Subject: Robot arm for machine tending

Hello,

We equip machine-tending and packing cells, and we need a six-axis collaborative robot arm that works beside people without a fence. We expect to take 1,000 a year.

It must carry 12 kg, gripper included, at a reach of 1,304 mm from the shoulder axis to the last wrist axis. Please tell us how far the load's centre may stand beyond the tool face there. We need 100°/s or more at base, shoulder and elbow, 150°/s at the wrist, and repeatability within ±0.1 mm. The elbow should turn 150° each way, all other joints 270°.

The arm reaches between machines, so its joint barrels may be no thicker than 170 mm at the shoulder and 100 mm at the wrist, and nothing outside may catch on a machine or a sleeve. Two fitters lift it into place: 40 kg at most. It runs two shifts a day in dust and splashes, IP54.

It stands upright on our pedestals, which have four M8 threads and two 8 mm dowels on a 170 mm circle. The tool face is ISO 9409-1-50-4-M6. Tools need 24 V at 1 A, two inputs and two outputs.

Our control box is fixed. It gives 48 V for the motors (25 A fuse, about 500 W on average), 48 V for the controls (2 A), 48 V for the tool (1 A) and a CAN bus. A stop cuts the first two; the tool's supply stays on, so that a gripper keeps its part.

Safety follows ISO 10218-1. If power fails, the loaded tool may drop 20 mm at most, and a trapped person must be freed without any supply.

This is a mid-priced product. The maker is a robot builder with a small machine shop and hand assembly at benches. Tooling has to pay back at this volume, and a fitter must be able to change a joint's electronics on site.

Regards

# The design

**What the shoulder has to hold**

The shoulder decides this arm, so I start there. At full stretch the worst wrist pose isn't the straight one. The last two axes stand square to each other, and the wrist can turn so that both of its legs reach outward. With the tool face 103 mm from the fifth axis and the load's centre 40 mm beyond that face, the lever is 1,187 + √(116.5² + 143²) = 1,371 mm. Then 12 kg gives 161 N m. I estimate the links' own share at 119 N m, so the shoulder carries about 280 N m. Measured from the elbow the lever is 756 mm: 89 N m from the load and some 46 from the links, 135 in all.

**An offset wrist and three joint sizes**

I take one upright axis, three parallel pitch axes and two more wrist axes, each square to the one before. A wrist whose three axes meet in a point is easier to calculate, but its joints must nest in one another and each becomes a special. With an offset wrist every joint can be the same T-shaped module: output at one end, cap at the other, and a port at the side that takes the neighbour.

One size for all six would save tooling. However, the bought drive parts of a large joint weigh 5.0 kg against 0.9 kg for a small one. Three large joints in the wrist would add 12 kg at 1.19 m or more, which is over 140 N m on a shoulder that has none to spare. A large joint at the elbow would add 2.6 kg at 615 mm, or 16 N m, also too much. So there are three sizes: large for base and shoulder, medium for the elbow, small for the wrist.

**The drive**

A planetary gear with 3 arc minutes of play lets the tool move 1.1 mm at 1,304. That rules it out for ±0.1 mm, so I use strain wave units at 101:1 with their own crossed roller bearings. Rated joint torque is the lesser of the reducer's average torque and the motor's at 70 % efficiency.

- Base: no weight to lift when upright. It has 281 N m rated and 433 peak for acceleration.
- Shoulder: needs 280, has 281. The motor alone would give 4.3 × 101 × 0.7 = 304, so the reducer is the limit.
- Elbow: needs 135, has 140.
- Wrist 1: 12 kg at 184 mm is 22, plus about 3 for the links; it has 35.
- Wrist 2: 12 kg at 143 mm is 17, plus the flange; it has 35.
- Wrist 3: 35 N m holds 12 kg up to 0.29 m off its axis.

The size 32 reducer is 142 mm across. In a 150 barrel that leaves a 4 mm wall. The small barrel is 86 round an 80 mm reducer.

Speeds are 120, 150 and 180°/s. At the shoulder that is 20 × 101 = 2,020 rpm from a motor wound for 2,100.

A pin brake is cheap, but it lets the joint fall to the next pin and stops it with a blow. I use spring-applied friction brakes on the motor shaft: 4 × 101 = 404 N m at the shoulder, above the load and below the reducer's 433 limit. Each has a hand-release lever under the cap.

Two encoder rings sit one inside the other behind the brake, one on the motor shaft and one on a tube from the output. The output ring's 19 bits are worth 2π × 1,304 / 2¹⁹ = 0.016 mm at the tool.

**Housings, arms and couplings**

The housings, the foot and the elbow bend are A356, gravity die cast round sand cores and aged to T6. Milling a T-shaped hollow from solid turns most of the block into chips, six times an arm, and a high-pressure die can't draw these inner shapes. Only seats, sockets, rims and holes are machined.

The housing's rim is slanted for a reason. On the large joint it must pass over the port's top, 74.5 mm above the port's axis, yet I want the board at 55 mm open to the hand. At 13.5° the rim stands at 81 on the port's side and at 45 opposite. The PC-ABS caps are moulded with the same slant.

Cast arms would need walls of about 4 mm. I use 6061 tube instead, 116 × 2.5 and 86 × 2, bonded to turned collars. At the thinned end of the upper tube, 2 mm thick, the shoulder's peak of 433 N m gives 22 MPa, and 6061-T6 endures some 95. The bond carries 433,000 / (π × 56² × 30) = 1.5 MPa in shear on average; its fatigue life has to be tested.

Axial flange bolts would stand outside the barrel. Each coupling is therefore a spigot in a socket, with countersunk radial screws, a locating pin and an O-ring, and a silicone band over the screw heads. At the large size 16 M5 share 433 N m at a 68 mm radius, about 400 N each.

**Wires through the middle**

Nothing may hang outside, so supply and CAN run through the hollow shafts, in bores of 22, 17 and 12 mm. Slip rings would add wearing contacts in every joint for endless turning that nobody asked for. Plain torsion-rated wire will do if its free length is long. Loose turns under the cap give 1,080 mm at base and shoulder: 360° over that is 333°/m. The elbow has 685 mm without a loop. Under caps as low as the drive allows, wrists 1 and 2 would have room for only 475 mm, and 270° would twist that by 568°/m. So the small caps are 13 mm taller and hold two more turns: 760 mm at wrists 1 and 2, and 1,000 at wrist 3. That costs about 70 g at the wrist, or 0.8 N m at the shoulder.

Each joint has its own round drive board, 100, 88 or 64 mm across. Its heat goes through a gap pad, an aluminium plate and three pillars into the motor carrier and the housing. The brakes hang on the control supply, so a stop closes them whatever the boards do. The tool's supply passes straight through to a board in the tool flange.

**Building and mending it**

Motor, carrier, shaft and front plate are built as a cartridge on the bench and slid into the housing from the output end. The reducer follows, and its twelve screws clamp the whole stack to an inner rib. Brake, encoders and board go in from the cap's end. The arm is then built outward from the foot, and the caps go on once the wires are plugged in. On site a fitter takes off one cap and changes the board without disturbing the encoders, which have their own plate.

**Against the brief**

- 12 kg at 1,304 mm: not shown yet; by estimate the arm holds it with the load's centre up to 40 mm beyond the tool face. At 150 mm the limit is 11 kg. The margin is under 1 % at the shoulder and 4 % at the elbow and rests on estimated weights, so the links must be weighed. If they are heavier, they must be lightened or get stronger reducers.
- Speed: met by each joint alone, at 120, 150 and 180°/s. If shoulder and elbow both lift full load at full speed they draw (586 + 353) / 0.7 = 1,340 W, more than 48 V × 25 A, and the controller must slow them. At 100°/s they need about 1,035 W plus the motors' own losses, so both at once is to be tested. Beside people the speed is missed for now: until contact forces are measured, 250 mm/s allows only 11°/s at 1,304 mm.
- Control box: the brakes take 51 W, or 1.1 A, and with the boards 1.2 A of the controls' 2 A. Whether the motors stay at 500 W on average depends on the cycle: to be tested.
- Repeatability: to be tested.
- Two shifts a day: not shown; the reducers' bearing life has to be worked out from your cycle's torques and speeds.
- Travel: met at the elbow, with 165° each way; beyond that wrist 1 would strike the shoulder. The other joints can turn 360° each way, but on a pedestal the shoulder misses its 270°: about 165° from upright, the elbow strikes a pedestal 200 mm wide. Is that enough for your cells? If not, the shoulder must hold the arm further out, clear of the pedestal. The wires are usually rated for 360°/m, so 270° needs 270 / 360 = 0.75 m of free wire. Wrists 1 and 2 have 0.76 m and twist theirs by 355°/m, wrist 3 by 270°/m. That is close to the rating, for two shifts a day; life to be tested. At 360° wrists 1 and 2 would twist theirs by 474°/m, so the controller must stop these two at 270°.
- Thickness: met, 152 and 88 mm over the caps' rims, of 170 and 100 allowed.
- Mass: met by estimate, 33 kg of 40.
- Nothing outside to catch: met for the arm's own wiring; the tool's lead plugs in at the flange and the control box's at the foot. Both can still catch: the tool's must be clipped to the flange's M4 threads, and the box's led down the pedestal.
- IP54: to be tested. Every seam has a seal.
- Pedestal, tool face and tool supply: met, if the pedestal's dowels lie midway between its threads, as drawn (please confirm); the tool gets 24 V at 1.5 A, two inputs and two outputs.
- Drop at power failure: to be tested. If the brake closes in 25 ms, the tool falls ½ × 9.81 × 0.025² = 3 mm, then slips up to 280 / (404 − 280) = 2.3 times as far while it stops: 10 mm from the shoulder alone. By the same sum the elbow (brake 202 N m) adds at most 9 mm, and wrists 1 and 2 (61 N m each) another 10 between them. Joints that let go together share one free fall, so 29 mm is an upper limit, but I can't count on the brakes alone to stay under 20. Each board therefore has a reserve that lets its motor hold, or shorts its windings, until the brake has closed.
- Freeing a person: missed. It needs no supply, but it is too slow: four or six cap screws come out first, and the arm must be propped before shoulder or elbow is released. Each cap must get a sealed plug over the lever that fingers can pull out. Its place has to be worked out: at base and shoulder a cap screw and the loose turns of wire must make way for it, and on the smaller caps the lever stands under the rounded edge, where a plug has no flat seat. At the wrists it also lies 36 mm below the cap's top, and the turns of wire leave a finger only 7 mm beside the wall, so they must make way there too. Once the lever is let go, the joint brakes again.
- ISO 10218-1: to be assessed. I have no torque sensors; collisions are told from motor current, which is cheaper and less sensitive, so contact forces must be measured. Until then the controller lets no point of arm or tool pass 250 mm/s beside people. At 1,304 mm that is 11°/s, far below the joints' 100, and it costs output. The arm may go faster only where the measured forces allow it, or while a scanner sees nobody near; if they are too high even at 250 mm/s, the speed must come down further.
- Changing electronics on site: met for the drive boards; a new encoder reader means taking out its plate and calibrating the joint again. The links have no zero marks for that yet, and must get them.
- Price: not costed, nor is the tooling's payback at 1,000 a year; both need quotes for the dies and moulds.

The model that follows still has caps without plugs. The plugs hold up its release, and must be settled before the caps' moulds are cut.

design.py (build123d, millimetres) builds the pieces and their assembly, and ends with product, the parts list, where each made piece names the folder of its shop programs. Its other words: bodies: what moves as one, the first standing still; joins: how the copies of a body hold; joints: a tree, each at 0 in the pose drawn; stops: copies that meet at the end of a range; couples: gears, screws, belts and cables; cables: drawn only; order: each copy with the way it comes from, and how far; show: about six seconds of the product at work; stands: false if it is held, hung or bolted down; mounted: what a wall, door or bench holds; yearly: how many are made in a year; spec: the ratings, loads, sizes and flows of such a product; drives: what moves each axis; tools: tool points with their payload; unit: two parts of one bought reducer or screw. Part 1 of 3:

FILE: design.py
"""Six-axis collaborative arm, 12 kg payload, 1304 mm reach. Six servo joints in three sizes, two bonded arm tubes."""
import math
from functools import cache

from build123d import *


# ---------------------------------------------------------------- axes
SHOULDER_HEIGHT = 185  # mounting face to J2
UPPER_ARM = 615  # J2 to J3
FOREARM = 572  # J3 to J4
WRIST_OFFSET = 174  # J5 beside J1
TOOL_REACH = 103  # J5 to the tool face
PAYLOAD = 12  # kg; at full stretch its centre may lie 40 beyond the tool face, and 11 kg may lie 150 beyond it
RATIO = 101  # flexspline held, output at the circular spline
TURN = 360  # each way; the controller must stop wrists 1 and 2 at 270, for their wires' sake
ELBOW_TURN = 165  # each way from the stretched arm: the joint is rated 360, but beyond this wrist 1 would strike the shoulder

# ---------------------------------------------------------------- the three joints: large (J1, J2), medium (J3), small (J4 to J6)
# A joint's z is its axis, toward the cap; its side port looks along +x; the origin is where the two axes meet.
SIZES = dict(
    name=("Large", "Medium", "Small"),
    # housing
    barrel=(150, 116, 86),  # outer diameter
    wall=(4.5, 4, 4),
    front=(82, 60, 54.5),  # origin to the reducer's output face
    port=(91.5, 74, 60.5),  # origin to the port's end face
    blend=(5, 4.5, 8),  # radius between port and barrel
    rim=(63, 41, 28),  # height of the slanted rim on the axis
    slant=(13.5, 18, 24),  # the rim rises toward the port
    rib=(11, 10, 10),  # inner flange that carries the drive
    # cap
    cap_top=(89.5, 75, 74),  # the small one has room for four turns and more of the bus
    cap_taper=(16, 11, 11),
    cap_crown=(3, 4, 4),
    cap_edge=(9, 10, 10),
    cap_wall=(2.8, 2.5, 2.5),
    cap_circle=(130, 98, 69),  # screws
    cap_shift=(3, 2, 1.5),  # their circle lies toward the port
    cap_screws=((12, 25, 35), (20, 40), (20, 35)),  # length of each pair, from the port's side on
    # socket in each port, spigot on each output: radial screws and a pin under the band
    bore=(136, 104, 76),
    depth=(14, 11, 8),
    mouth=(114, 86, 62),  # opening in the socket's floor
    collar_bore=(106, 82, 57),  # leaves the radial threads blind, so that none passes the O-ring by
    radials=(16, 16, 12),
    radial_m=(5, 4, 3),
    radial_len=(14, 10, 8),
    radial_at=(8, 6.2, 4.4),  # from the socket's end face
    pin_len=(12, 10, 8),
    o_ring=(130, 98, 70),  # its free bore; it is stretched 1.5 to 3 % on its spigot
    # strain wave reducer, hat type with its own crossed roller bearing
    gear=(32, 25, 17),  # frame size: pitch circle in tenths of an inch
    gear_od=(142, 110, 80),
    gear_len=(42, 34, 26.5),
    gear_circle=(132, 102, 74),
    gear_m=(5, 4, 3),
    gear_screw=(45, 40, 35),
    stack_pin=(16, 16, 12),  # clocks reducer, front plate and carrier in the housing
    spline_od=(110, 85, 60),
    spline_w=(14, 10, 6.5),
    spline_circle=(100, 77, 54),
    spline_screws=(16, 16, 12),
    spline_screw=(35, 25, 20),
    cam_w=(14, 11, 8),
    cam_circle=(42.5, 33, 25),
    cam_m=(4, 3, 2.5),
    cam_screw=(16, 12, 10),
    gear_grams=(3100, 1440, 630),
    rated=(281, 140, 35),  # N m at the joint: the lesser of the reducer's average torque and the motor's at 70 % efficiency
    peak=(433, 204, 70),  # N m, the reducer's limit
    speed=(120, 150, 180),  # degrees a second
    # frameless motor
    stator=(115, 85, 60),
    stack=(25, 23, 10),
    winding=(6.5, 5.5, 4.5),  # end windings beyond the stack
    air=(87, 63, 43),  # stator's bore
    hub=(72, 51, 33),  # rotor's bore
    hub_press=(0.07, 0.05, 0.04),  # of the aluminium hub on the steel shaft; it still grips at 100 C
    stator_rim=(2.8, 2.2, 1.8),
    slots=(24, 18, 18),
    poles=(28, 20, 20),
    torque=(4.3, 2.4, 0.5),
    rpm=(2100, 2600, 3300),
    amps=(28, 17, 8.3),  # phase current at the joint's peak torque
    motor_grams=((549, 370, 367), (291, 170, 191), (68, 70, 54)),
    # rotor shaft, bearings and seals (bore, outside, width)
    nose=(35, 26, 20),
    shaft_bore=(31, 23, 17),
    flats=(37, 28, 19),
    ring_seat=(36, 27, 19),
    front_bearing=((50, 65, 7), (40, 52, 7), (30, 37, 4)),
    rear_bearing=((40, 50, 6), (30, 37, 4), (20, 27, 4)),
    wave_sheet=(0.65, 0.55, 0.4),  # strip of the wave washer that preloads the rear bearing
    tube_bearing=((25, 32, 4), (20, 27, 4), (15, 21, 4)),
    motor_seal=((50, 58, 4), (40, 47, 4), (30, 37, 4)),
    nose_seal=((35, 42, 4), (26, 34, 4), (20, 26, 4)),
    tube_bore=(22, 17, 12),
    shaft_groove=(48.8, 39, 29),  # snap rings WR and BR hold the front bearing against the wave generator's thrust
    bore_groove=(66.5, 53.5, 38.2),
    # front plate and motor carrier
    plate=(4, 3.5, 3),
    boss=(72, 58, 40.5),
    pilot_press=(0.07, 0.06, 0.05),  # of the plate in the carrier, H7/s6; its pilot in the flexspline has no play (H7/js6), and the reducer's screws draw it home
    flange=(4.5, 4, 3),
    lead_slot=((24, 9), (15.5, 6), (15.5, 6)),  # passes the motor's plug
    # spring-applied brake
    brake=(94, 68, 48),
    brake_len=(20, 15, 12),
    brake_circle=(84, 60, 40),
    brake_m=(4, 3, 3),
    brake_screw=(25, 20, 14),
    brake_torque=(4, 2, 0.6),  # times the ratio it is 1.4 times the rated torque or more, and under the reducer's limit
    brake_grams=(600, 250, 110),
    brake_watts=(12, 9, 6),
    # the brake's hand release
    yoke=((5, 2), (4, 2), (2.6, 1.5)),  # width and thickness
    fulcrum=(4, 3.5, 3),  # the pivot lies so far behind the toes
    thumb=((12, 5, 31), (10, 4, 20), (8, 3, 23)),  # the thumb piece: width, depth, and height over the brake
    key_side=(343, 208, 208),  # where a key reaches the encoder rings: through the port, or over the rim's low side
    # pillars, which locate the encoder plate and lead the board's heat to the carrier
    pillar=(12, 10, 8),
    pillar_circle=(108, 79, 57),
    # wires: 48 V into the joint and down its cable tube, phases
    bus_wire=(3.2, 3.2, 2.4),
    tube_wire=(3.2, 2.4, 2.4),
    phase_wire=(3, 2, 1.6),
)

SEAM = 1.5  # between the reducer's output face and the next link
SLIDE_RING, SLIDE_BODY = 5.6, 3  # the dark ring at each joint: its room, and its height under the lip
SLIDE_LIP, SLIDE_LEAN, SLIDE_SET = 0.9, 1.6, 0.4  # the lip's thickness, how far it leans outward, and how far the barrel presses it down
SLIDE_INSET = 3.7  # the free lip is so much smaller than the barrel; stretched and pressed it grows 2.4, and its ridge runs 1.2 inside the barrel's edge
BAND, BAND_GRIP = 1.5, 1.2  # room for the rubber bands, and how much smaller than their seats they are moulded
PORT_STEP = 1  # a port is so much slimmer than its barrel
SOCKET_FLOOR = 4
CORE, CORE_ROUND = 5, 3  # the narrowest room in a casting, and the radius in its corners
SINK = 0.2  # radial screws and pins lie so far under the band's seat
O_RING = 1.5  # cord
O_RING_ROOM = (2, 1.2)  # rebate on each spigot, radial and axial
PLAY, SLIP = 0.04, 0.1  # of a pilot in a turned bore, and in a milled one
NOSE_FIT = 0.01  # play of the shaft's ground nose in the wave generator (H6/h5)
PRESS, PIN_PRESS = 0.03, 0.02  # the cable tube's seat, before it is knurled; a pin's hole under its size
BEARING_FIT = 0.01  # k5 over the size, or g6 under it where a ring slides
TRACK, LIP_GRIP = 0.1, 0.4  # a seal's track lies so far under the bearing's seat, and its lip is so much smaller than the shaft
PILOT = 2  # depth of the pilots between the drive's pieces
SLEEVE = 3  # carrier's wall round the stator
WAVE = 1.2  # working height of the wave washers
LIP = 1.3  # behind a bearing
SNAP_RING, SNAP_WIDTH, SNAP_GROOVE, SNAP_ROOM = 2.3, 1.5, 1.6, 3  # radial, axial, its groove, and the bore behind the bearing
GEAR_SCREWS, CAM_SCREWS = 12, 4
HAT_FLANGE, HAT_RECESS = 3, 1.8
CLOCK, STACK_PIN_TURN, STACK_PIN_NOSE, SPLINE_PIN = 3, 15, 2.5, 8  # clocking pins: diameter; the stack's place and its reach into the reducer; the output's length
PILLARS = (60, 180, 300)  # degrees from the port
BRAKE_SCREWS = (90, 210, 330)
RELEASE_SWING, RELEASE_TOE, RELEASE_HEEL, RELEASE_EAR = 6, 2, 3.5, 1.6  # hand release: degrees, the toes' diameter, the heels' reach behind the pivot, the ears' thickness
ENCODER_ROOM, SENSOR, SENSOR_GAP = 9.5, 1, 0.8  # brake to the readers' board, height of their sensors, and the gap to the rings
RING_HUB, SET_M, SET_SCREW = (1, 5), 2, 2.5  # the motor ring's seat behind the brake, and the rings' set screws
READER_PIN, READER_PIN_LEN, READER_PINS, READER_M, READER_SCREW, READER_SCREWS = 2.5, 6, (0, 180), 2.5, 6, (90, 270)
ENCODER_PLATE, PLATE_LIP, SPACER, BOARD = 5, 0.8, 6, 1.6
STUD, SPACER_THREAD, BOARD_SCREW = 8, 4.2, 5  # of the boards' standoffs
PILLAR_FOOT, PILLAR_FOOT_LEN, PILLAR_PRESS, PILLAR_HEAD, PILLAR_HEAD_LEN, PILLAR_THREAD = 5, 4.5, 0.025, 6, 2, 7  # a pillar's spigots
HEAT_PAD = 7  # free thickness
GASKET, GASKET_SET = 2, 1.35  # foam, free and fitted
GROMMET_WALL, GROMMET_LIP, GROMMET_GRIP, GROMMET_SLIT = 1.5, 1, 0.6, 1.3
TUBE_HEAD, TUBE_MOUTH = 1.5, 1.5  # the cable tube's head, and the radius of its mouth
WIRE_GRIP, WIRE_PINCH = 5, 0.2  # a grip's length in its bore, and how much it pinches each wire
CONTROL_WIRE, BUNDLE = 2.4, 0.62  # the control cable, 4 x 0.14 mm2; the bus lies in a trefoil, so many wire diameters from the axis
TOOL_WIRE = 1.4  # the tool's 0 V, 0.22 mm2, which the contacts of a JST PH take
TIE_EYE, TIE_WIDE, TIE_THICK = 6.5, 2.5, 1  # screw-mount cable ties
CAP_PROUD = 0.8  # the cap's rim beyond the barrel
CAP_M, CAP_THREAD = 3, 5.5  # cap screws and how far they reach into the housing
CAP_WELL, CAP_POST = 6.4, 5.6
LUG, LUG_ROUND, LUG_THREAD = 9.5, 8.5, 8  # round each cap screw in the housing
DRAFT, CAST_DRAFT = 1, 3  # degrees: on mouldings and on castings
PITCH = {2: 0.4, 2.5: 0.45, 3: 0.5, 4: 0.7, 5: 0.8, 6: 1}
CLEAR = {2.5: 2.9, 3: 3.4, 4: 4.5, 5: 5.5, 8: 9}
HEAD = {2.5: 4.5, 3: 5.5, 4: 7, 5: 8.5}  # ISO 4762
KEY = {2.5: 2, 3: 2.5, 4: 3, 5: 4}
COUNTERBORE = {2.5: 4.8, 3: 6, 4: 8, 5: 9.5}
SUNK_HEAD = 2.24  # ISO 10642, times the thread


def tan(degrees):
    return math.tan(math.radians(degrees))


def polar(r, degrees):
    return r * math.cos(math.radians(degrees)), r * math.sin(math.radians(degrees))


def around(count, half_step=False):
    return [(k + half_step / 2) * 360 / count for k in range(count)]


class Sizes:
    """A list of named sizes."""

    def __init__(self, **sizes):
        self.__dict__.update(sizes)


# ---------------------------------------------------------------- boards
# A plug: its kind, where its socket's mouth lies ("turn", out along that, to the left of that) and which way it looks (1 outward, -1 inward).
PLUGS = {  # socket's width, length and height, how far the plug stands out of it, and its poles' pitch (negative where plus lies on the right)
    "Power connector": (16, 16.4, 8.5, 8, -7.2),  # XT60
    "Phase connector": (21.5, 16.4, 8.5, 8, 6.5),  # MR60
    "Control connector": (10, 7.6, 4.8, 2, 2),  # JST PH, 4 poles
    "Elbow phase connector": (13, 13, 5.2, 9, 3.5),  # MR30
    "Wrist power connector": (10, 13.1, 5.2, 7, 5),  # XT30
    "Wrist phase connector": (12.7, 9.9, 4.4, 8, 3),  # Micro-Fit 3.0, 1 x 3
    "Wrist control connector": (8.3, 4.1, 4.3, 2, 1.25),  # JST GH, 4 poles
    "Tool connector": (10, 7.6, 4.8, 2, 2),  # JST PH, 4 poles
    "Socket connector": (14, 7.6, 4.8, 2, 2),  # JST PH, 6 poles
    "Brake connector": (5.8, 4.1, 4.3, 2, 1.25),  # JST GH, 2 poles
    "Signal connector": (10.8, 4.1, 4.3, 2, 1.25),  # JST GH, 6 poles
}
PLUG_HOLES = {  # power pins and pegs: how many, their diameter, and how far behind the mouth
    "Power connector": (2, 2.7, 16.4), "Phase connector": (3, 2.7, 16.4), "Elbow phase connector": (3, 1.9, 13), "Wrist power connector": (2, 1.9, 13.1), "Wrist phase connector": (1, 3, 4.6)}
# bridge: the middle, length and width of the heat pad, which lies under the power switches' vias, clear of their drivers
# loop: the loose turns that the bus makes over the board, as (eighths of a turn, radius, height); they end in a tie of that bore under the board's first screw
DRIVE_BOARD = Sizes(name="Drive board", d=100, hole=22, circle=91, notched=(), bridge=(-6, 38, 30, 14), plugs=dict(
    port=("Power connector", 0, 36, -13, 1), tube=("Power connector", 90, -14, 21, 1), motor=("Phase connector", 0, 36, 12, 1),
    port_control=("Control connector", 0, 34, -27.5, 1), tube_control=("Control connector", 90, -13, 37, 1), brake=("Brake connector", 156, 45, 0, 1), encoder=("Signal connector", 252, 45, 0, 1)),
    loop=((0, 30, 22.5), (24, 53, 22.5), (25, 52, 16), (26, 43, 14.5), (27, 37.5, 14.5)), tie=7.4)
ELBOW_BOARD = Sizes(name="Elbow board", d=88, hole=22, circle=79, notched=(1,), bridge=(-2, 31.5, 26, 10), plugs=dict(
    port=("Power connector", 0, 30, -11, 1), tube=("Wrist power connector", 270, 20, 0, -1), motor=("Elbow phase connector", 0, 29, 9.5, 1),
    port_control=("Control connector", 0, 27, -25, 1), tube_control=("Wrist control connector", 225, 17, 0, -1), brake=("Brake connector", 156, 39, 0, 1), encoder=("Signal connector", 204, 39, 0, 1)),
    loop=())
WRIST_BOARD = Sizes(name="Wrist board", d=64, hole=13, circle=57, notched=(2,), bridge=(-2, 24, 18, 7), plugs=dict(
    port=("Wrist power connector", 0, 20, -8.3, 1), tube=("Wrist power connector", 90, -5, 12, 1), motor=("Wrist phase connector", 0, 20, 7, 1),
    port_control=("Wrist control connector", 0, 9, -20.5, 1), tube_control=("Wrist control connector", 90, -6.5, 24, 1), brake=("Brake connector", 156, 27.5, 0, 1), encoder=("Signal connector", 262, 27.5, 0, 1)),
    loop=((0, 22, 27), (6, 23, 27), (7, 24, 23.7), (8, 23, 21.3), (14, 20, 21.3), (15, 20.3, 18.9), (16, 22, 15.5), (22, 20, 15.5), (24, 27, 13), (29, 25, 14), (31, 24, 9), (35, 21.5, 9)), tie=5.6)
TOOL_BOARD = Sizes(name="Tool board", d=56, hole=0, circle=38, notched=(), screws=(45, 135, 225), plugs=dict(
    tube=("Tool connector", 90, 1, 21, 1), tool=("Socket connector", 0, 21, 0, 1), button=("Brake connector", 270, 22, 0, 1)),
    loop=((0, 22, 8.5), (3, 19, 12), (8, 26, 12), (11, 26, 9)), tie=WRIST_BOARD.tie)
NOTCH = LUG + 2  # in the elbow and wrist boards, round the housing's lugs and the cap's posts


def joint_sizes(column):
    """One column of the table, with the places along the axis that follow from it."""
    j = Sizes(**{key: row[column] for key, row in SIZES.items()})
    j.seat = j.barrel - 2 * BAND
    j.inner = j.barrel - 2 * j.wall
    j.left_out = ()  # of the ring of radial screws
    j.pitch_circle = j.gear * 2.54
    j.rated_amps = j.amps * j.rated / j.peak
    j.hat_bore = j.spline_od + 4.5
    j.carrier = j.stator + 2 * SLEEVE
    j.tube = j.tube_bearing[0]
    j.reader, j.reader_circle = j.tube + 33, j.tube + 27.5
    j.board = (DRIVE_BOARD, ELBOW_BOARD, WRIST_BOARD)[column]
    j.z_out = -j.front
    j.z_end = j.z_out - SEAM + SLIDE_RING
    j.z_spigot = j.z_out - SEAM - j.depth
    j.z_cam = j.z_out + 0.5 + j.cam_w
    j.z_ring = j.z_out + j.spline_w + 0.5
    j.z_gear = j.z_out + j.gear_len
    j.z_plate = j.z_gear + j.plate
    j.z_seat = j.z_plate + j.flange
    j.z_rib = j.z_seat + j.rib
    j.z_stack = j.z_plate + 1 + j.winding
    j.z_magnets = j.z_stack - 2
    j.z_wall = j.z_stack + j.stack + j.winding + 1.5
    j.z_rear = j.z_wall + j.rear_bearing[2] + WAVE + LIP
    j.z_brake = j.z_rear + j.brake_len
    j.z_reader = j.z_brake + ENCODER_ROOM
    j.z_holder = j.z_reader + BOARD
    j.z_board = j.z_holder + ENCODER_PLATE + SPACER
    j.z_bearing = j.z_plate - SNAP_ROOM - j.front_bearing[2]
    j.z_seal = j.z_bearing - SNAP_GROOVE - 0.6
    j.lead_circle = (j.stator - 2 * j.stator_rim + j.air + 2.6) / 2
    return j


LARGE, MEDIUM, SMALL = JOINTS = [joint_sizes(column) for column in range(3)]
ELBOW_SOCKET = Sizes(**{**vars(MEDIUM), "left_out": (11, 12)})  # no screws under the bend's inner side, where no driver reaches

# ---------------------------------------------------------------- foot
FOOT = 199
FOOT_EDGE = 2  # chamfer at the stand
FOOT_FLANGE, FOOT_OPENING = 8.5, 136  # the foot stands on this flange
SOLE, SOLE_PLATE, SOLE_REBATE = 156, 3, (156.4, 3.2)  # the cover in it
FOOT_RIM = 27  # where the upright rim and the cone would meet
FOOT_NECK = 64  # where cone and neck would meet
FOOT_ROUNDS = (22, 30)  # rim to cone, cone to neck
FOOT_LEAN = (0.7, 1.4)  # draft of rim and neck over their height, outside and inside
FOOT_WALL = 5
FOOT_TOP = SHOULDER_HEIGHT - LARGE.front - SEAM
MOUNT_CIRCLE, MOUNT_M, MOUNT_BOLTS = 170, 8, (45, 135, 225, 315)  # 4 x M8 on PCD 170
POCKET, POCKET_FLOOR = 18, 18
DOWEL, DOWEL_DEPTH, DOWELS = 8, 8, (0, 180)  # H7
SOLE_CIRCLE, SOLE_SCREWS, SOLE_M, SOLE_SCREW = 146, 6, 3, 8
INLET_Z, INLET_Y, INLET_PAD, INLET_FACE, INLET_M, INLET_PITCH, INLET_WALL = 27, 98, 36, 30, 20, 1.5, 9  # at the back

# ---------------------------------------------------------------- arms
UPPER_TUBE, UPPER_WALL = MEDIUM.barrel, 2.5
FORE_TUBE, FORE_WALL = SMALL.barrel, 2
GLUE_LAP, GLUE_STEP, GLUE_GAP, COLLAR_WALL = 30, 0.5, 0.15, 3
SHOULDER_RING, SHOULDER_FLARE = 21, 53  # lengths on the shoulder collar
FORE_RING, FORE_RING_D, FORE_FLARE = 25, 104, 45
FORE_SOCKET = Sizes(barrel=FORE_RING_D, seat=FORE_RING_D - 2 * BAND, bore=92, depth=11, mouth=80, collar_bore=70,
                    radials=16, left_out=(), radial_m=4, radial_len=10, radial_at=6.2, pin_len=10, o_ring=86)
SHOULDER_RECESSES = [(LARGE.bore, LARGE.collar_bore, 6, 34), (122, LARGE.collar_bore, 34, 48)]  # lighten the collars
FORE_RECESSES = [(90, FORE_SOCKET.collar_bore, 4, 18), (83, FORE_SOCKET.collar_bore, 18, 28)]
SHOULDER_SEAM = (LARGE.barrel - 4, LARGE.barrel, SHOULDER_RING - 1.2, SHOULDER_RING + 0.4)  # the line between ring and flare
UPPER_Y = -(LARGE.front + SEAM + LARGE.port)
WRIST_STEP = SMALL.front + SEAM + SMALL.port  # J4 to J5, J5 to J6
FORE_Y = WRIST_STEP - WRIST_OFFSET
BEND_Y = FORE_Y - (UPPER_Y + MEDIUM.front + SEAM)
BEND_X = 80
BEND_ROWS = [  # guiding ellipses: inner side (x, y), outer side (x, y), height
    ((57.5, 11), (-57.5, 11), 115), ((57.5, 14), (-57.5, 62), 115), ((59, 14), (-6, 107.5), 103), ((BEND_X, 4.5), (BEND_X, 107.5), 103)]
BEND_ROOM = [  # the same inside; it leaves walls of 4, and 6 on the inner side
    ((53.5, 11), (-53.5, 11), 107), ((53.5, 23), (-53.5, 59), 107), ((58, 23), (-4, 103), 95), ((BEND_X, 9.5), (BEND_X, 102.5), 93)]
UPPER_LENGTH = UPPER_ARM - LARGE.port - SHOULDER_RING - SHOULDER_FLARE - MEDIUM.port
FORE_LENGTH = FOREARM - BEND_X - FORE_RING - FORE_FLARE - SMALL.port

# ---------------------------------------------------------------- tool flange, ISO 9409-1-50-4-M6
TOOL_LENGTH = TOOL_REACH - SMALL.front - SEAM
ISO_CIRCLE, ISO_M, ISO_THREAD, ISO_PILOT, ISO_STEP, ISO_RECESS, ISO_RECESS_DEPTH, ISO_DOWEL = 50, 6, 9, 63, 7, 31.5, 6.5, 6
TOOL_ROOM, TOOL_FLOOR, TOOL_BOARD_THREAD = 66, 15, STUD + 1
FITTING_Z = -23.5
BUTTON = Sizes(turn=270, flats=18, face=26, r=40.5, m=16, pitch=1)  # each seat has room for a socket spanner round the hexagon
TOOL_SOCKET = Sizes(turn=0, flats=14, face=22, r=38, m=12, pitch=1)
CLIP_M, CLIP_THREAD = 4, 5  # four threads in the side for cable clips


# ================================================================ shared features
UP = (Align.CENTER, Align.CENTER, Align.MIN)
DOWN = (Align.CENTER, Align.CENTER, Align.MAX)
FLIP = Rot(180, 0, 0)
FAR = 12  # cutting bodies run so far past the ends


def half_section(*corners):
    """Half the section of a round piece from (diameter, z) corners; a third size is that corner's chamfer, or if negative its radius."""
    with BuildSketch() as section:
        Polygon(*[(c[0] / 2, c[1]) for c in corners], align=None)
        for d, z, size in (c for c in corners if len(c) == 3):
            (chamfer if size > 0 else fillet)(section.vertices().sort_by_distance((d / 2, z, 0))[0], abs(size))
    return section.sketch


def turned(section):
    with BuildPart() as piece:
        revolve(Plane.XZ * section, Axis.Z)
    return piece.part


def groove(floor, mouth, start, end):
    """The room of a turned groove, from the diameters of its floor and its mouth."""
    mouth += math.copysign(1, mouth - floor)
    return turned(half_section((floor, start), (mouth, start), (mouth, end), (floor, end)))


def drill_depth(m, thread):
    return thread + 2 * PITCH[m] + 0.5


@cache
def tapped(m, thread):
    """A blind thread, with the drilled hole under it."""
    core, deep = m - PITCH[m], drill_depth(m, thread)
    return turned(half_section((0, 0), (m, 0), (m, -thread), (core, -thread), (core, -deep), (0, -deep - 0.3 * core)))


@cache
def bored(d, depth):
    """A blind hole with the drill's point under it."""
    return turned(half_section((0, 0), (d, 0), (d, -depth), (0, -depth - 0.3 * d)))


def radial(r, turn, z):
    """A place on a round wall, with its z looking outward."""
    return Rot(0, 0, turn) * Pos(r, 0, z) * Rot(0, 90, 0)


def on_circle(d, turns, z=0):
    return [Pos(*polar(d / 2, turn), z) for turn in turns]


def radial_places(s, r):
    """A socket's screws, at a radius. A socket's end face lies at z = 0 and looks along +z; its pin lies toward +x."""
    return [radial(r, turn, -s.radial_at) for k, turn in enumerate(around(s.radials, True)) if k not in s.left_out]


def radial_screws(s):
    return radial_places(s, s.seat / 2 - SINK)


def output_socket(j):
    return ELBOW_SOCKET if j is MEDIUM else j


def radial_pin(s):
    return radial(s.seat / 2 - SINK, 0, -s.radial_at)


def socket_room(s):
    return turned(half_section((0, 0), (0, -s.depth), (s.bore, -s.depth), (s.bore, -0.4), (s.bore + 0.8, 0)))


def socket_floor(s, room):
    """The ring that a spigot stands on, with a gusset into the wall of the room behind it."""
    back = -s.depth - SOCKET_FLOOR
    return turned(half_section((s.mouth, back), (room - 4, back), (room + 4, back - 3), (room + 4, 0), (s.mouth, 0)))


def band_room(s, width):
    """The seat of the band round a socket."""
    return turned(half_section((s.seat, -width), (s.barrel + 2, -width), (s.barrel + 2, 0), (s.seat, 0)))


def sunk_hole(m, depth):
    """For a countersunk screw whose head's top lies at z = 0."""
    head, clear = SUNK_HEAD * m, CLEAR[m]
    return turned(half_section((0, 1), (head + 2, 1), (clear, (clear - head) / 2), (clear, -depth), (0, -depth)))


def key_slot(s):
    """Outline and depth of the slot that takes the spigot's pin. It is open to the end face, so a link comes off without a pin being drawn."""
    with BuildSketch() as outline:
        with Locations(((s.seat + s.bore) / 4, 0)):
            Rectangle((s.seat - s.bore) / 2 + 6, s.radial_m + SLIP)
    return outline.sketch, s.radial_at + s.radial_m / 2 + 0.5


@cache
def socket_holes(s):
    through = (s.seat - s.bore) / 2 + 0.5
    with BuildPart() as holes:
        with Locations(*radial_screws(s)):
            add(sunk_hole(s.radial_m, through))
        extrude(*key_slot(s), dir=(0, 0, -1))
    return holes.part


def spigot_corners(s, z=0):
    """A spigot's outline from its end upward, with the O-ring's rebate. z is the socket's end face."""
    d, end = s.bore - SLIP, z - s.depth
    rebate = s.bore - 2 * O_RING_ROOM[0]
    return [(rebate, end, 0.2), (rebate, end + O_RING_ROOM[1]), (d, end + O_RING_ROOM[1], 0.3)]


def spigot_thread(s):
    """How far the radial threads and the pin's hole reach into a spigot."""
    wall = (s.seat - s.bore) / 2 - SINK
    return s.radial_len - wall + 1, s.pin_len - wall + 0.6


@cache
def spigot_holes(s):
    thread, pin = spigot_thread(s)
    with BuildPart() as holes:
        with Locations(*radial_places(s, s.bore / 2)):
            add(tapped(s.radial_m, thread))
        with Locations(radial(s.bore / 2, 0, -s.radial_at)):
            add(bored(s.radial_m - PIN_PRESS, pin))
    return holes.part


# ================================================================ housings and caps
def port_frame(j):
    return Plane((j.port, 0, 0), x_dir=(0, 0, 1), z_dir=(1, 0, 0)).location


def rim_plane(j, above=0):
    along, up = polar(1, j.slant)
    return Plane((0, 0, j.rim), x_dir=(along, 0, up), z_dir=(-up, 0, along)).offset(above)


def cap_screw_places(j):
    """x, y, the floor of the seat in the housing, the floor of the cap's well, and the length of each cap screw."""
    places = []
    for turn, length in zip(around(2 * len(j.cap_screws), True), j.cap_screws + j.cap_screws[::-1]):
        x, y = polar(j.cap_circle / 2, turn)
        floor = round(j.rim + (x + j.cap_shift - 3) * tan(j.slant) - 1.2, 1)
        places.append((x + j.cap_shift, y, floor, floor + length - CAP_THREAD, length))
    return places


@cache
def housing_body(j):
    """Barrel and port with their blend, before the ends are cut."""
    with BuildPart() as body:
        with Locations(Pos(0, 0, j.z_out - FAR) * Rot(0, 0, 180)):
            Cylinder(j.barrel / 2, j.front + j.cap_top + 2 * FAR, align=UP)
        with Locations(Rot(0, 90, 0)):
            Cylinder((j.barrel - PORT_STEP) / 2, j.port + FAR, align=UP)
        fillet([e for e in body.edges() if e.geom_type not in (GeomType.LINE, GeomType.CIRCLE)], j.blend)
    return body.part


def lug_foot(j):
    return min(floor for _, _, floor, _, _ in cap_screw_places(j)) - CAP_THREAD - 1.5


def lug_outline(j):
    """The barrel's inside where the lugs for the cap's screws stand in it."""
    with BuildSketch() as outline:
        Circle(j.inner / 2 - LUG_ROUND)
        with Locations(*[(x, y) for x, y, *_ in cap_screw_places(j)]):
            Circle(LUG / 2 + LUG_ROUND, mode=Mode.SUBTRACT)
        offset(amount=LUG_ROUND)
    return outline.sketch


def port_hollow(j):
    """The room behind the port's socket. Beside the reducer the barrel runs on through it, and a web fills what is too narrow for sand."""
    bore, behind = j.inner - PORT_STEP, j.port - j.depth - SOCKET_FLOOR
    with BuildPart() as port:
        with Locations(Rot(0, 90, 0) * Rot(0, 0, 180)):
            Cylinder(bore / 2, j.port, align=UP)
    with BuildPart() as room:
        add(port.part)
        with Locations(Rot(0, 0, 180)):
            Cylinder(j.barrel / 2, 2 * j.barrel, mode=Mode.SUBTRACT)
        fillet([e for e in room.edges() if e.geom_type not in (GeomType.LINE, GeomType.CIRCLE)], CORE_ROUND)
        split(bisect_by=Plane.XY.offset(j.z_rib), keep=Keep.BOTTOM)
        add(split(port.part, Plane.XY.offset(j.z_rib), Keep.TOP, mode=Mode.PRIVATE))
        with Locations(port_frame(j)):
            add(socket_floor(j, bore), mode=Mode.SUBTRACT)
        if behind - j.barrel / 2 < CORE:
            with BuildSketch(Plane.YZ.offset(behind)):
                Rectangle(2 * math.sqrt(j.barrel ** 2 / 4 - (behind - CORE) ** 2), j.barrel, align=(Align.CENTER, Align.MAX))
                Circle(j.mouth / 2, mode=Mode.SUBTRACT)
            extrude(amount=-2 * CORE, mode=Mode.SUBTRACT)
    return room.part


@cache
def housing_hollow(j):
    """What the sand core leaves as it is: the barrel behind the rib, with the lugs, and the port."""
    with BuildPart() as room:
        with Locations(Rot(0, 0, 180)):
            add(turned(half_section((0, j.z_rib), (j.inner, j.z_rib, -2), (j.inner, lug_foot(j)), (0, lug_foot(j)))))
        extrude(Pos(0, 0, lug_foot(j)) * lug_outline(j), j.cap_top + FAR - lug_foot(j), dir=(0, 0, 1))
        add(port_hollow(j))
    return room.part


def reducer_seat(j):
    gear, rib = j.gear_od, j.carrier + 2
    return turned(half_section((0, j.z_end), (gear + 1, j.z_end), (gear, j.z_end + 0.5), (gear, j.z_seat), (rib, j.z_seat), (rib, j.z_rib), (0, j.z_rib)))


def stack_pin(j, z):
    return on_circle(j.gear_circle, [STACK_PIN_TURN], z)[0]


def housing(j):
    with BuildPart() as piece:
        add(housing_body(j))
        split(bisect_by=rim_plane(j), keep=Keep.BOTTOM)
        split(bisect_by=Plane.XY.offset(j.z_end), keep=Keep.TOP)
        split(bisect_by=Plane.YZ.offset(j.port), keep=Keep.BOTTOM)
        add(housing_hollow(j), mode=Mode.SUBTRACT)
        with Locations(Rot(0, 0, 180)):
            add(reducer_seat(j), mode=Mode.SUBTRACT)
        with Locations(port_frame(j)):
            add(socket_room(j), mode=Mode.SUBTRACT)
            add(band_room(j, j.depth), mode=Mode.SUBTRACT)
            add(socket_holes(j), mode=Mode.SUBTRACT)
        with Locations(*on_circle(j.gear_circle, around(GEAR_SCREWS), j.z_seat)):
            Cylinder(j.gear_m / 2, j.rib + 1, align=UP, mode=Mode.SUBTRACT)
        with Locations(stack_pin(j, j.z_seat)):
            Cylinder((CLOCK + SLIP) / 2, j.rib + 1, align=UP, mode=Mode.SUBTRACT)
        with Locations(*[(x, y, floor) for x, y, floor, _, _ in cap_screw_places(j)]):
            Cylinder(COUNTERBORE[CAP_M] / 2, FAR, align=UP, mode=Mode.SUBTRACT)
            add(tapped(CAP_M, LUG_THREAD), mode=Mode.SUBTRACT)
    return piece.part


@cache
def cap_body(j, inset=0):
    """A cone with a crown, set toward the port so that it meets the slanted rim all round; inset by a wall it is the room inside."""
    r, lean = j.barrel / 2 + CAP_PROUD, tan(j.cap_taper)
    side = r - inset * math.hypot(1, lean)
    top, low = j.cap_top - inset, j.rim - r * tan(j.slant) - FAR
    with BuildPart() as body:
        with BuildSketch(Plane.XZ) as section:
            Polygon((0, low), (side + (j.rim - low) * lean, low), (side - (top + 1 - j.rim) * lean, top + 1), (0, top + 1), align=None)
            dome = r * r / (2 * j.cap_crown) - inset
            with Locations((0, top - dome)):
                Circle(dome, mode=Mode.INTERSECT)
            fillet(section.vertices().filter_by(lambda v: v.X > 1 and v.Y > low + 1), j.cap_edge - inset)
        revolve(axis=Axis.Z)
    return body.part.moved(Pos(r * lean * tan(j.slant), 0, 0))


@cache
def cap_posts(j):
    """Posts that stand on the housing's lugs and set the gasket's squeeze, each tied to the wall by a rib."""
    with BuildPart() as posts:
        for x, y, floor, well, _ in cap_screw_places(j):
            out = Rot(0, 0, math.degrees(math.atan2(y, x)))
            with BuildSketch(Plane(Pos(x, y, floor) * out)):
                with Locations((7.5, 0)):
                    Rectangle(13, 1.2)
            extrude(amount=j.cap_top - floor, taper=-DRAFT / 2)
        split(bisect_by=rim_plane(j, GASKET_SET + 1), keep=Keep.TOP)
        for x, y, _, well, _ in cap_screw_places(j):
            with BuildSketch(Plane(Pos(x, y, well - 2) * Rot(0, 0, math.degrees(math.atan2(y, x))))):
                with Locations((6, 0)):
                    SlotCenterToCenter(12, CAP_WELL + 3.4)
            extrude(amount=j.cap_top - well + 4, taper=-DRAFT)
        split(bisect_by=rim_plane(j, GASKET_SET), keep=Keep.TOP)
        for x, y, floor, well, _ in cap_screw_places(j):
            with Locations((x, y, floor)):
                Cone(CAP_POST / 2, CAP_POST / 2 + (well - floor) * tan(DRAFT * 0.6), well - floor, align=UP)
    return posts.part


@cache
def cap_wells(j):
    """Wells for the screws' heads, open to the cap's side, and the holes under them."""
    with BuildPart() as wells:
        for x, y, floor, well, _ in cap_screw_places(j):
            with BuildSketch(Plane(Pos(x, y, well) * Rot(0, 0, math.degrees(math.atan2(y, x))))):
                with Locations((6, 0)):
                    SlotCenterToCenter(12, CAP_WELL)
            extrude(amount=j.cap_top - well + 1, taper=-DRAFT)
            with Locations((x, y, floor)):
                Cone(CLEAR[CAP_M] / 2 - 0.05, CLEAR[CAP_M] / 2 - 0.05 + (well - floor) * tan(DRAFT * 0.55), well - floor, align=UP)
    return wells.part


def cap(j):
    with BuildPart() as piece:
        add(cap_body(j))
        split(bisect_by=rim_plane(j, GASKET_SET), keep=Keep.TOP)
        add(cap_body(j, j.cap_wall), mode=Mode.SUBTRACT)
        add(cap_posts(j) & cap_body(j, 1))
        add(cap_wells(j), mode=Mode.SUBTRACT)
    return piece.part


def gasket_radii(j):
    """Half axes of the gasket's outline and of its opening."""
    return [(r / polar(1, j.slant)[0], r) for r in (j.barrel / 2, j.barrel / 2 - 3.2)]


def gasket(j):
    outline, opening = gasket_radii(j)
    with BuildPart() as piece:
        with BuildSketch():
            Ellipse(*outline)
            Ellipse(*opening, mode=Mode.SUBTRACT)
        extrude(amount=GASKET)
    return piece.part


def band(s, width):
    """Rubber band over a socket's screws, from the foot of its seat."""
    return turned(half_section((s.seat - BAND_GRIP, 0), (s.barrel, 0, 0.3), (s.barrel, width, 0.3), (s.seat - BAND_GRIP, width)))


def slide_ring(j):
    """Seals a turning seam: it is stretched on the output flange, stands on the next link, and its lip runs greased on the barrel's milled end, which is masked from the powder. Drawn free."""
    inside, tip, top = j.bore - BAND_GRIP, j.barrel - SLIDE_INSET, SLIDE_RING + SLIDE_SET
    root = tip - 2 * SLIDE_LEAN
    return turned(half_section(
        (inside, 0, 0.3), (j.barrel, 0), (j.barrel, SLIDE_BODY, 0.3), (root, SLIDE_BODY), (tip, top - 0.5), (tip - 1.2, top), (root - 2.4 * SLIDE_LIP, SLIDE_BODY), (inside, SLIDE_BODY, 0.3)))


# ================================================================ the drive inside each housing
def output_flange_section(j):
    top, seal = j.z_out + PILOT, j.z_out - j.nose_seal[2]
    return half_section(
        (j.tube + 1, j.z_spigot, 0.3), *spigot_corners(j, j.z_out - SEAM), (j.bore - SLIP, top, 0.5), (j.spline_od + PLAY / 2, top, 0.3), (j.spline_od + PLAY / 2, j.z_out),
        (j.nose_seal[1], j.z_out, 0.4), (j.nose_seal[1], seal), (j.nose + 2, seal), (j.nose + 2, seal - 1), (j.tube + 1, seal - 1))


def spline_pin(j, z):
    return on_circle(j.spline_circle, around(j.spline_screws, True)[:1], z)[0]


def output_flange(j):
    with BuildPart() as piece:
        add(turned(output_flange_section(j)))
        with Locations(*on_circle(j.spline_circle, around(j.spline_screws), j.z_spigot)):
            Cylinder(CLEAR[j.gear_m] / 2, j.z_out - j.z_spigot, align=UP, mode=Mode.SUBTRACT)
            Cylinder(COUNTERBORE[j.gear_m] / 2, j.gear_m + 0.3, align=UP, mode=Mode.SUBTRACT)
        with Locations(spline_pin(j, j.z_out)):
            add(bored(CLOCK - PIN_PRESS, SPLINE_PIN / 2), mode=Mode.SUBTRACT)
        with Locations((0, 0, j.z_out - SEAM)):
            add(spigot_holes(output_socket(j)), mode=Mode.SUBTRACT)
    return piece.part


def cable_tube_section(j):
    """Shields the wires from the fast shaft, and carries the output's angle back to the encoder. Its seat in the flange is knurled; ring and bearing slide off its rear end."""
    head, seat, ring, end = j.z_spigot - TUBE_HEAD, j.z_out - j.nose_seal[2] - 1, j.z_brake + RING_HUB[1] + 0.5, j.z_holder + ENCODER_PLATE - 0.5
    pressed, body, journal = j.tube + 1 + PRESS, j.tube + 0.6, j.tube - BEARING_FIT
    return half_section(
        (j.tube_bore, head, -TUBE_MOUTH), (j.tube + 3, head, 0.3), (j.tube + 3, j.z_spigot), (pressed, j.z_spigot), (pressed, seat - 0.8), (body, seat),
        (body, ring), (journal, ring), (journal, end, 0.3), (j.tube_bore, end, 0.6))


def shoulder(bearing):
    """Diameter of a shoulder that bears on one ring only."""
    return (bearing[0] + bearing[1]) / 2


def shaft_seats(j):
    """Diameter, start and end of what is ground on a rotor shaft: the nose and the motor seal's track, both hardened, and the seats of front bearing, hub and rear bearing."""
    front, rear = j.front_bearing[0], j.rear_bearing[0]
    return [(j.nose - NOSE_FIT, j.z_out - j.nose_seal[2] - 0.3, j.z_cam), (front - TRACK, j.z_cam, j.z_bearing - SNAP_GROOVE / 2), (front + BEARING_FIT, j.z_bearing - SNAP_GROOVE / 2, j.z_plate - SNAP_ROOM),
            (hub_bore(j) + j.hub_press, j.z_plate + 1, j.z_wall), (rear + BEARING_FIT, j.z_wall, j.z_wall + j.rear_bearing[2] + 0.5)]


def hub_bore(j):
    return shoulder(j.rear_bearing) - 1


def rotor_shaft_section(j, stock=0):
    """With stock on the diameters that are ground."""
    (nose, start, cam), (track, _, groove_at), (journal, _, collar_at), (seat, hub_at, wall), (rear, _, step) = [(d + stock, *ends) for d, *ends in shaft_seats(j)]
    stop, brake, ring, (ring_at, end) = shoulder(j.front_bearing) - 1, j.rear_bearing[0] - 0.1, j.ring_seat - PLAY, (j.z_brake + z for z in RING_HUB)
    return half_section(
        (j.shaft_bore, start, 0.3), (nose, start, 0.6), (nose, cam), (track, cam, 0.5), (track, groove_at - 0.5), (journal, groove_at), (journal, collar_at), (stop, collar_at), (stop, hub_at),
        (seat, hub_at), (seat, wall, 0.3), (rear, wall), (rear, step - 0.4), (brake, step), (brake, ring_at), (ring, ring_at), (ring, end, 0.3), (j.shaft_bore, end, 0.3))


def rotor_hub_section(j):
    """Pressed on the shaft against its collar; the magnet ring is bonded on it."""
    start, seat, end = j.z_plate + 1, j.hub - PLAY, j.z_magnets + j.stack + 4
    return half_section((hub_bore(j), start, 0.5), (j.hub + 4, start, 0.3), (j.hub + 4, j.z_magnets, 0.3), (seat, j.z_magnets), (seat, end, 0.5), (hub_bore(j), end, 0.3))


def cam_thread(j):
    return j.cam_screw - (j.cam_w - j.cam_m - 0.2) + 1


def shaft_groove(j):
    return j.shaft_groove, j.front_bearing[0], j.z_bearing - SNAP_GROOVE, j.z_bearing


def rotor_shaft(j):
    with BuildPart() as piece:
        add(turned(rotor_shaft_section(j)))
        add(groove(*shaft_groove(j)), mode=Mode.SUBTRACT)
        with Locations(*[at * FLIP for at in on_circle(j.cam_circle, around(CAM_SCREWS), j.z_cam)]):
            add(tapped(j.cam_m, cam_thread(j)), mode=Mode.SUBTRACT)
        with Locations(*on_circle(j.flats + 10, (0, 180), j.z_rear + 1.5)):  # two flats drive the brake's hub
            Box(10, j.flats, j.brake_len, align=UP, mode=Mode.SUBTRACT)
    return piece.part


def front_plate_section(j, stock=0):
    """Closes the reducer and is centred in its flange; its boss reaches into the flexspline with the shaft's seal and front bearing, and its second pilot centres the carrier with the rear one.
    With stock on the flexspline's pilot."""
    d, pilot, boss, bearing = j.gear_od - SLIP, j.stator + SLEEVE + j.pilot_press, j.z_seal - j.motor_seal[2] - 0.5, j.z_bearing
    hat, nose = j.hat_bore + stock, j.z_gear - HAT_RECESS + 0.5
    lip, seat = max(shoulder(j.front_bearing) - 0.5, j.front_bearing[0] + 2 * SNAP_RING + 0.4), j.front_bearing[1] - 2 * BEARING_FIT  # N7
    return half_section(
        (j.motor_seal[1], boss, 0.4), (j.boss, boss, 0.3), (j.boss, nose), (hat, nose, 0.3 + stock / 2), (hat, j.z_gear), (d, j.z_gear), (d, j.z_plate, 0.3), (pilot, j.z_plate), (pilot, j.z_plate + PILOT - 0.3, 0.3),
        (j.stator - 1, j.z_plate + PILOT - 0.3), (j.stator - 1, j.z_plate), (seat, j.z_plate, 0.3), (seat, bearing), (lip, bearing), (lip, j.z_seal), (j.motor_seal[1], j.z_seal))


def bore_groove(j):
    return j.bore_groove, j.front_bearing[1], j.z_plate - SNAP_ROOM, j.z_plate - SNAP_ROOM + SNAP_GROOVE


def front_plate(j):
    with BuildPart() as piece:
        add(turned(front_plate_section(j)))
        add(groove(*bore_groove(j)), mode=Mode.SUBTRACT)
        with Locations(*on_circle(j.gear_circle, around(GEAR_SCREWS), j.z_gear)):
            Cylinder(CLEAR[j.gear_m] / 2, j.plate, align=UP, mode=Mode.SUBTRACT)
        with Locations(stack_pin(j, j.z_gear)):
            Cylinder((CLOCK + SLIP) / 2, j.plate, align=UP, mode=Mode.SUBTRACT)
    return piece.part


def lip_bore(j):
    return shoulder(j.rear_bearing) - 0.5


def motor_carrier_section(j):
    """A cup: the stator is bonded in it, its floor holds the rear bearing and carries brake and pillars. Its rim leaves room for what the front plate's pilot widens it."""
    d, pilot, stator, room = j.gear_od - SLIP - j.pilot_press, j.stator + SLEEVE, j.stator + 0.05, j.stator - 2 * j.stator_rim + 1.8
    return half_section(
        (pilot, j.z_plate, 0.3), (d, j.z_plate, 0.3), (d, j.z_seat, 0.4), (j.carrier, j.z_seat), (j.carrier, j.z_rear, 0.5), (lip_bore(j), j.z_rear, 0.2), (lip_bore(j), j.z_rear - LIP),
        (j.rear_bearing[1] + 0.01, j.z_rear - LIP), (j.rear_bearing[1] + 0.01, j.z_wall, 0.3), (room, j.z_wall), (room, j.z_stack + j.stack), (stator, j.z_stack + j.stack),
        (stator, j.z_plate + PILOT, 0.3), (pilot, j.z_plate + PILOT))


def lead_place(j):
    """Where the three phases leave the carrier, in line with their plug."""
    return Rot(0, 0, round(math.degrees(math.asin(j.board.plugs["motor"][3] / (j.lead_circle / 2))))) * Pos(j.lead_circle / 2, 0)


def lead_slot(j):
    with BuildSketch() as outline:
        with Locations(lead_place(j)):
            SlotOverall(*j.lead_slot, rotation=90)
    return outline.sketch


def motor_carrier(j):
    floor = j.z_rear - j.z_wall
    with BuildPart() as piece:
        add(turned(motor_carrier_section(j)))
        with Locations(*on_circle(j.gear_circle, around(GEAR_SCREWS), j.z_plate)):
            Cylinder(CLEAR[j.gear_m] / 2, j.flange, align=UP, mode=Mode.SUBTRACT)
        with Locations(stack_pin(j, j.z_plate)):
            Cylinder((CLOCK - PIN_PRESS) / 2, j.flange, align=UP, mode=Mode.SUBTRACT)
        with Locations(*on_circle(j.brake_circle, BRAKE_SCREWS, j.z_wall)):
            Cylinder(j.brake_m / 2, floor, align=UP, mode=Mode.SUBTRACT)
        with Locations(*on_circle(j.pillar_circle, PILLARS, j.z_rear)):
            Cylinder(PILLAR_FOOT / 2, PILLAR_FOOT_LEN + 0.8, align=DOWN, mode=Mode.SUBTRACT)
        extrude(Pos(0, 0, j.z_wall) * lead_slot(j), floor, dir=(0, 0, 1), mode=Mode.SUBTRACT)
        chamfer(piece.edges(Select.LAST).filter_by_position(Axis.Z, j.z_rear, j.z_rear), 0.4)
    return piece.part


def pillar_length(j):
    return j.z_holder - j.z_rear


def pillar_section(j):
    """Its foot is pressed into the carrier; its head enters the encoder plate."""
    foot, head, top = PILLAR_FOOT + PILLAR_PRESS, PILLAR_HEAD - PLAY / 2, pillar_length(j)
    return half_section(
        (0, -PILLAR_FOOT_LEN), (foot, -PILLAR_FOOT_LEN, 0.4), (foot, 0), (j.pillar, 0), (j.pillar, top), (head, top), (head, top + PILLAR_HEAD_LEN, 0.4), (0, top + PILLAR_HEAD_LEN))


def pillar(j):
    with BuildPart() as piece:
        add(turned(pillar_section(j)))
        with Locations((0, 0, pillar_length(j) + PILLAR_HEAD_LEN)):
            add(tapped(3, PILLAR_THREAD), mode=Mode.SUBTRACT)
    return piece.part


def encoder_plate_outline(j):
    """A disc with an ear on each pillar, flat where the leads rise."""
    disc = min(j.pillar_circle, j.board.d)
    with BuildSketch() as outline:
        Circle(disc / 2)
        with Locations(*on_circle(j.pillar_circle, PILLARS)):
            Circle(j.pillar / 2 + 0.5)
        split(bisect_by=Plane.YZ.offset(j.brake / 2), keep=Keep.BOTTOM)
        fillet(outline.vertices().filter_by(lambda v: abs(math.hypot(v.X, v.Y) - disc / 2) < 0.01), 2)
    return outline.sketch


def plate_bores(j):
    """The seat of the cable tube's rear bearing (M7), and the opening in the lip behind it."""
    return j.tube_bearing[1] - BEARING_FIT, shoulder(j.tube_bearing) + 1


def encoder_plate(j):
    """Holds the cable tube's rear bearing and the encoders' reader on the axis, carries the drive board, and takes its heat."""
    (seat, lip), deep = plate_bores(j), ENCODER_PLATE - PLATE_LIP
    with BuildPart() as piece:
        extrude(encoder_plate_outline(j), ENCODER_PLATE)
        add(turned(half_section((0, 0), (seat + 0.6, 0), (seat, 0.3), (seat, deep), (lip, deep), (lip, ENCODER_PLATE), (0, ENCODER_PLATE))), mode=Mode.SUBTRACT)
        with Locations(*on_circle(j.pillar_circle, PILLARS)):
            Hole(CLEAR[3] / 2)
            Cylinder(PILLAR_HEAD / 2, PILLAR_HEAD_LEN + 0.8, align=UP, mode=Mode.SUBTRACT)
        with Locations(*on_circle(j.reader_circle, READER_PINS)):
            Hole((READER_PIN - PIN_PRESS) / 2)
        with Locations(*on_circle(j.reader_circle, READER_SCREWS)):
            Hole(READER_M / 2)
        if j.board.circle != j.pillar_circle:
            with Locations(*on_circle(j.board.circle, PILLARS)):
                Hole(3 / 2)
    return piece.part


def board_outline(b):
    with BuildSketch() as outline:
        Circle(b.d / 2)
        for column in b.notched:
            with Locations(*[(x, y) for x, y, *_ in cap_screw_places(JOINTS[column])]):
                Circle(NOTCH / 2, mode=Mode.SUBTRACT)
        if b.hole:
            Circle(b.hole / 2, mode=Mode.SUBTRACT)
    return outline.sketch

def screw_turns(b):
    return getattr(b, "screws", PILLARS)


def board_screws(b):
    return on_circle(b.circle, screw_turns(b))


def plug_place(b, role):
    _, turn, out, left, looks = b.plugs[role]
    return Rot(0, 0, turn) * Pos(out, left, BOARD) * Rot(0, 0, 90 - 90 * looks)


def board(b):
    with BuildPart() as piece:
        extrude(board_outline(b), BOARD)
        with Locations(*board_screws(b)):
            Hole(3.2 / 2)
        for role, (kind, *_) in b.plugs.items():
            if kind in PLUG_HOLES:
                count, d, back = PLUG_HOLES[kind]
                with Locations(plug_place(b, role) * Pos(-back, 0)):
                    with GridLocations(0, abs(PLUGS[kind][4]), 1, count):
                        Hole(d / 2)
    return piece.part


def bundle(j):
    """Diameter and place of each wire of the bus in a cable tube."""
    plus, minus = (270, 30) if PLUGS[j.board.plugs["tube"][0]][4] > 0 else (30, 270)
    return {core: (d, polar(BUNDLE * j.tube_wire, turn)) for core, d, turn in (("control", CONTROL_WIRE, 150), ("plus", j.tube_wire, plus), ("minus", j.tube_wire, minus))}


def bundle_room(j):
    """Pinches the three wires; slit to go round them."""
    with BuildSketch() as outline:
        Circle(BUNDLE * j.tube_wire)
        for d, at in bundle(j).values():
            with Locations(at):
                Circle((d - WIRE_PINCH) / 2)
        Rectangle(GROMMET_SLIT, j.barrel / 2, align=(Align.CENTER, Align.MIN))
    return outline.sketch


def wire_grip(j):
    """Ends the twist on the output's side: in the cable tube's mouth where the bus has a loop, and else in the collar at the forearm's far end."""
    bore, head = (j.tube_bore, j.tube + 3) if j.board.loop else (SMALL.collar_bore, SMALL.collar_bore + 3)
    plug = bore + GROMMET_GRIP
    with BuildPart() as piece:
        add(turned(half_section((0, -GROMMET_WALL), (head, -GROMMET_WALL, 0.5), (head, 0), (plug, 0), (plug, WIRE_GRIP, 0.8), (0, WIRE_GRIP))))
        extrude(bundle_room(j), WIRE_GRIP, both=True, mode=Mode.SUBTRACT)
    return piece.part


def grommet(j):
    """Sits in the board's hole. Under a loop it is open and only keeps the wires off the edge; else its web pinches them, so that their twist doesn't reach the plugs."""
    lip, neck, inside, top = j.board.hole + 2 * GROMMET_LIP, j.board.hole + GROMMET_GRIP, j.board.hole - 2 * GROMMET_WALL, BOARD + GROMMET_LIP
    web = [(inside, -2 * GROMMET_WALL, 0.3)] if j.board.loop else [(inside, -GROMMET_WALL, -0.5), (0, -GROMMET_WALL), (0, -2 * GROMMET_WALL)]
    with BuildPart() as piece:
        add(turned(half_section((lip, -2 * GROMMET_WALL, GROMMET_LIP), (lip, 0), (neck, 0), (neck, BOARD), (lip, BOARD), (lip, top, 0.3), (inside, top, 0.3), *web)))
        if not j.board.loop:
            extrude(bundle_room(j), top + GROMMET_WALL, both=True, mode=Mode.SUBTRACT)
            with Locations((0, 4 - j.board.hole / 2, BOARD)):  # room for the plug
                Box(lip, lip, top, align=(Align.CENTER, Align.MAX, Align.MIN), mode=Mode.SUBTRACT)
    return piece.part


# ================================================================ foot
def foot_section(inside=False):
    """The bell: rim, cone and neck; or the room inside it."""
    inset, lean, low = FOOT_WALL * inside, FOOT_LEAN[inside], FOOT_FLANGE * inside
    rim, neck, top = FOOT / 2 - inset, (LARGE.barrel - PORT_STEP) / 2 - inset * 1.2, FOOT_TOP - LARGE.depth - SOCKET_FLOOR * inside
    corners = (rim, low), (rim - lean, FOOT_RIM - inset * 0.3), (neck + lean, FOOT_NECK - inset * 0.3), (neck, top)
    with BuildSketch() as section:
        Polygon((0, low), *corners, (0, top), align=None)
        for corner, radius in zip(corners, (CORE_ROUND * inside, FOOT_ROUNDS[0] - inset, FOOT_ROUNDS[1] + inset, inset)):
            if radius:
                fillet(section.vertices().sort_by_distance((*corner, 0))[0], radius)
    return section.sketch


def foot_room():
    with BuildPart() as room:
        add(turned(foot_section(inside=True)))
        with BuildSketch(Plane.XY.offset(FOOT_FLANGE)):  # bosses of the bolts and the inlet
            with Locations(*[Rot(0, 0, turn) * Pos(MOUNT_CIRCLE / 2 + 6, 0) for turn in MOUNT_BOLTS]):
                SlotCenterToCenter(12, POCKET + 7)
            with Locations((0, INLET_Y + 1)):
                RectangleRounded(INLET_PAD - 8, 2 * INLET_WALL, 4)
        extrude(amount=FOOT_TOP - LARGE.depth, taper=-DRAFT, mode=Mode.SUBTRACT)
        fillet([e for e in room.edges() if e.geom_type not in (GeomType.LINE, GeomType.CIRCLE)], CORE_ROUND)
        with BuildSketch(Plane.XY.offset(FOOT_FLANGE)):  # and of the dowels
            with Locations(*[Rot(0, 0, turn) * Pos(MOUNT_CIRCLE / 2 + 6, 0) for turn in DOWELS]):
                SlotCenterToCenter(12, DOWEL + 6)
        extrude(amount=DOWEL_DEPTH + 5 - FOOT_FLANGE, taper=CAST_DRAFT, mode=Mode.SUBTRACT)
    return room.part


def foot_bell():
    with BuildPart() as bell:
        add(turned(foot_section()))
        with BuildSketch():  # pad of the inlet
            with Locations((0, INLET_Y - 16)):
                RectangleRounded(INLET_PAD + 2, 38, 4)
        extrude(amount=INLET_Z + INLET_PAD / 2, taper=CAST_DRAFT)
        fillet(bell.edges().sort_by_distance((0, INLET_Y - FAR, INLET_Z + INLET_PAD / 2))[0], 3)
    return bell.part


def sole_screws(z):
    return [at * FLIP for at in on_circle(SOLE_CIRCLE, around(SOLE_SCREWS), z)]


def make_foot():
    (rebate, deep), edge = SOLE_REBATE, FOOT - 2 * FOOT_EDGE
    with BuildPart() as piece:
        add(foot_bell())
        add(foot_room(), mode=Mode.SUBTRACT)
        add(turned(half_section((0, 0), (rebate + 0.8, 0), (rebate, 0.4), (rebate, deep), (FOOT_OPENING, deep), (FOOT_OPENING, FOOT_FLANGE), (0, FOOT_FLANGE))), mode=Mode.SUBTRACT)
        add(turned(half_section((edge, 0), (edge + 2 * FAR, 0), (edge + 2 * FAR, FAR))), mode=Mode.SUBTRACT)
        with Locations((0, 0, FOOT_TOP)):
            Cylinder(LARGE.seat / 2, LARGE.depth, align=DOWN)
            Cylinder(LARGE.mouth / 2, LARGE.depth + SOCKET_FLOOR, align=DOWN, mode=Mode.SUBTRACT)
            add(socket_room(LARGE), mode=Mode.SUBTRACT)
            add(socket_holes(LARGE), mode=Mode.SUBTRACT)
        with Locations(*on_circle(MOUNT_CIRCLE, MOUNT_BOLTS, POCKET_FLOOR)):
            Cylinder(POCKET / 2, FOOT_TOP, align=UP, mode=Mode.SUBTRACT)
            Cylinder(CLEAR[MOUNT_M] / 2, POCKET_FLOOR, align=DOWN, mode=Mode.SUBTRACT)
        with Locations(*[at * FLIP for at in on_circle(MOUNT_CIRCLE, DOWELS)]):
            add(bored(DOWEL, DOWEL_DEPTH), mode=Mode.SUBTRACT)
        with Locations(*sole_screws(0)):
            Cylinder(SOLE_M / 2, FOOT_FLANGE, align=DOWN, mode=Mode.SUBTRACT)
        with Locations(radial(INLET_Y, 90, INLET_Z)):
            Cylinder(INLET_FACE / 2, FAR, align=UP, mode=Mode.SUBTRACT)
            Cylinder(INLET_M / 2, 2 * INLET_WALL, align=DOWN, mode=Mode.SUBTRACT)
    return piece.part


def make_sole_plate():
    """Closes the foot on a bead of flange sealant. It lies in a turned rebate, clear of the stand, and fits in any of its six turns."""
    with BuildPart() as piece:
        Cylinder(SOLE / 2, SOLE_PLATE, align=UP)
        with Locations(*sole_screws(SINK)):
            add(sunk_hole(SOLE_M, SOLE_PLATE), mode=Mode.SUBTRACT)
    return piece.part


# ================================================================ arms
def glue_bore(tube, wall):
    return tube - 2 * wall + 2 * GLUE_STEP


def arm_tube_section(tube, wall, length):
    bore, inner = glue_bore(tube, wall), tube - 2 * wall
    return half_section((bore, 0, 0.4), (tube, 0), (tube, length), (bore, length, 0.4), (bore, length - GLUE_LAP), (inner, length - GLUE_LAP), (inner, GLUE_LAP), (bore, GLUE_LAP))


def plug_collar_section(s, tube, wall):
    """Lies hidden in the end of an arm tube; its spigot goes into a joint's port."""
    lap = glue_bore(tube, wall) - GLUE_GAP
    inner = lap - 2 * COLLAR_WALL
    return half_section((s.collar_bore, -s.depth, 0.5), *spigot_corners(s), (s.bore - SLIP, 0), (lap, 0), (lap, GLUE_LAP, 0.5), (inner, GLUE_LAP, 0.5), (inner, 8), (s.collar_bore, 2))
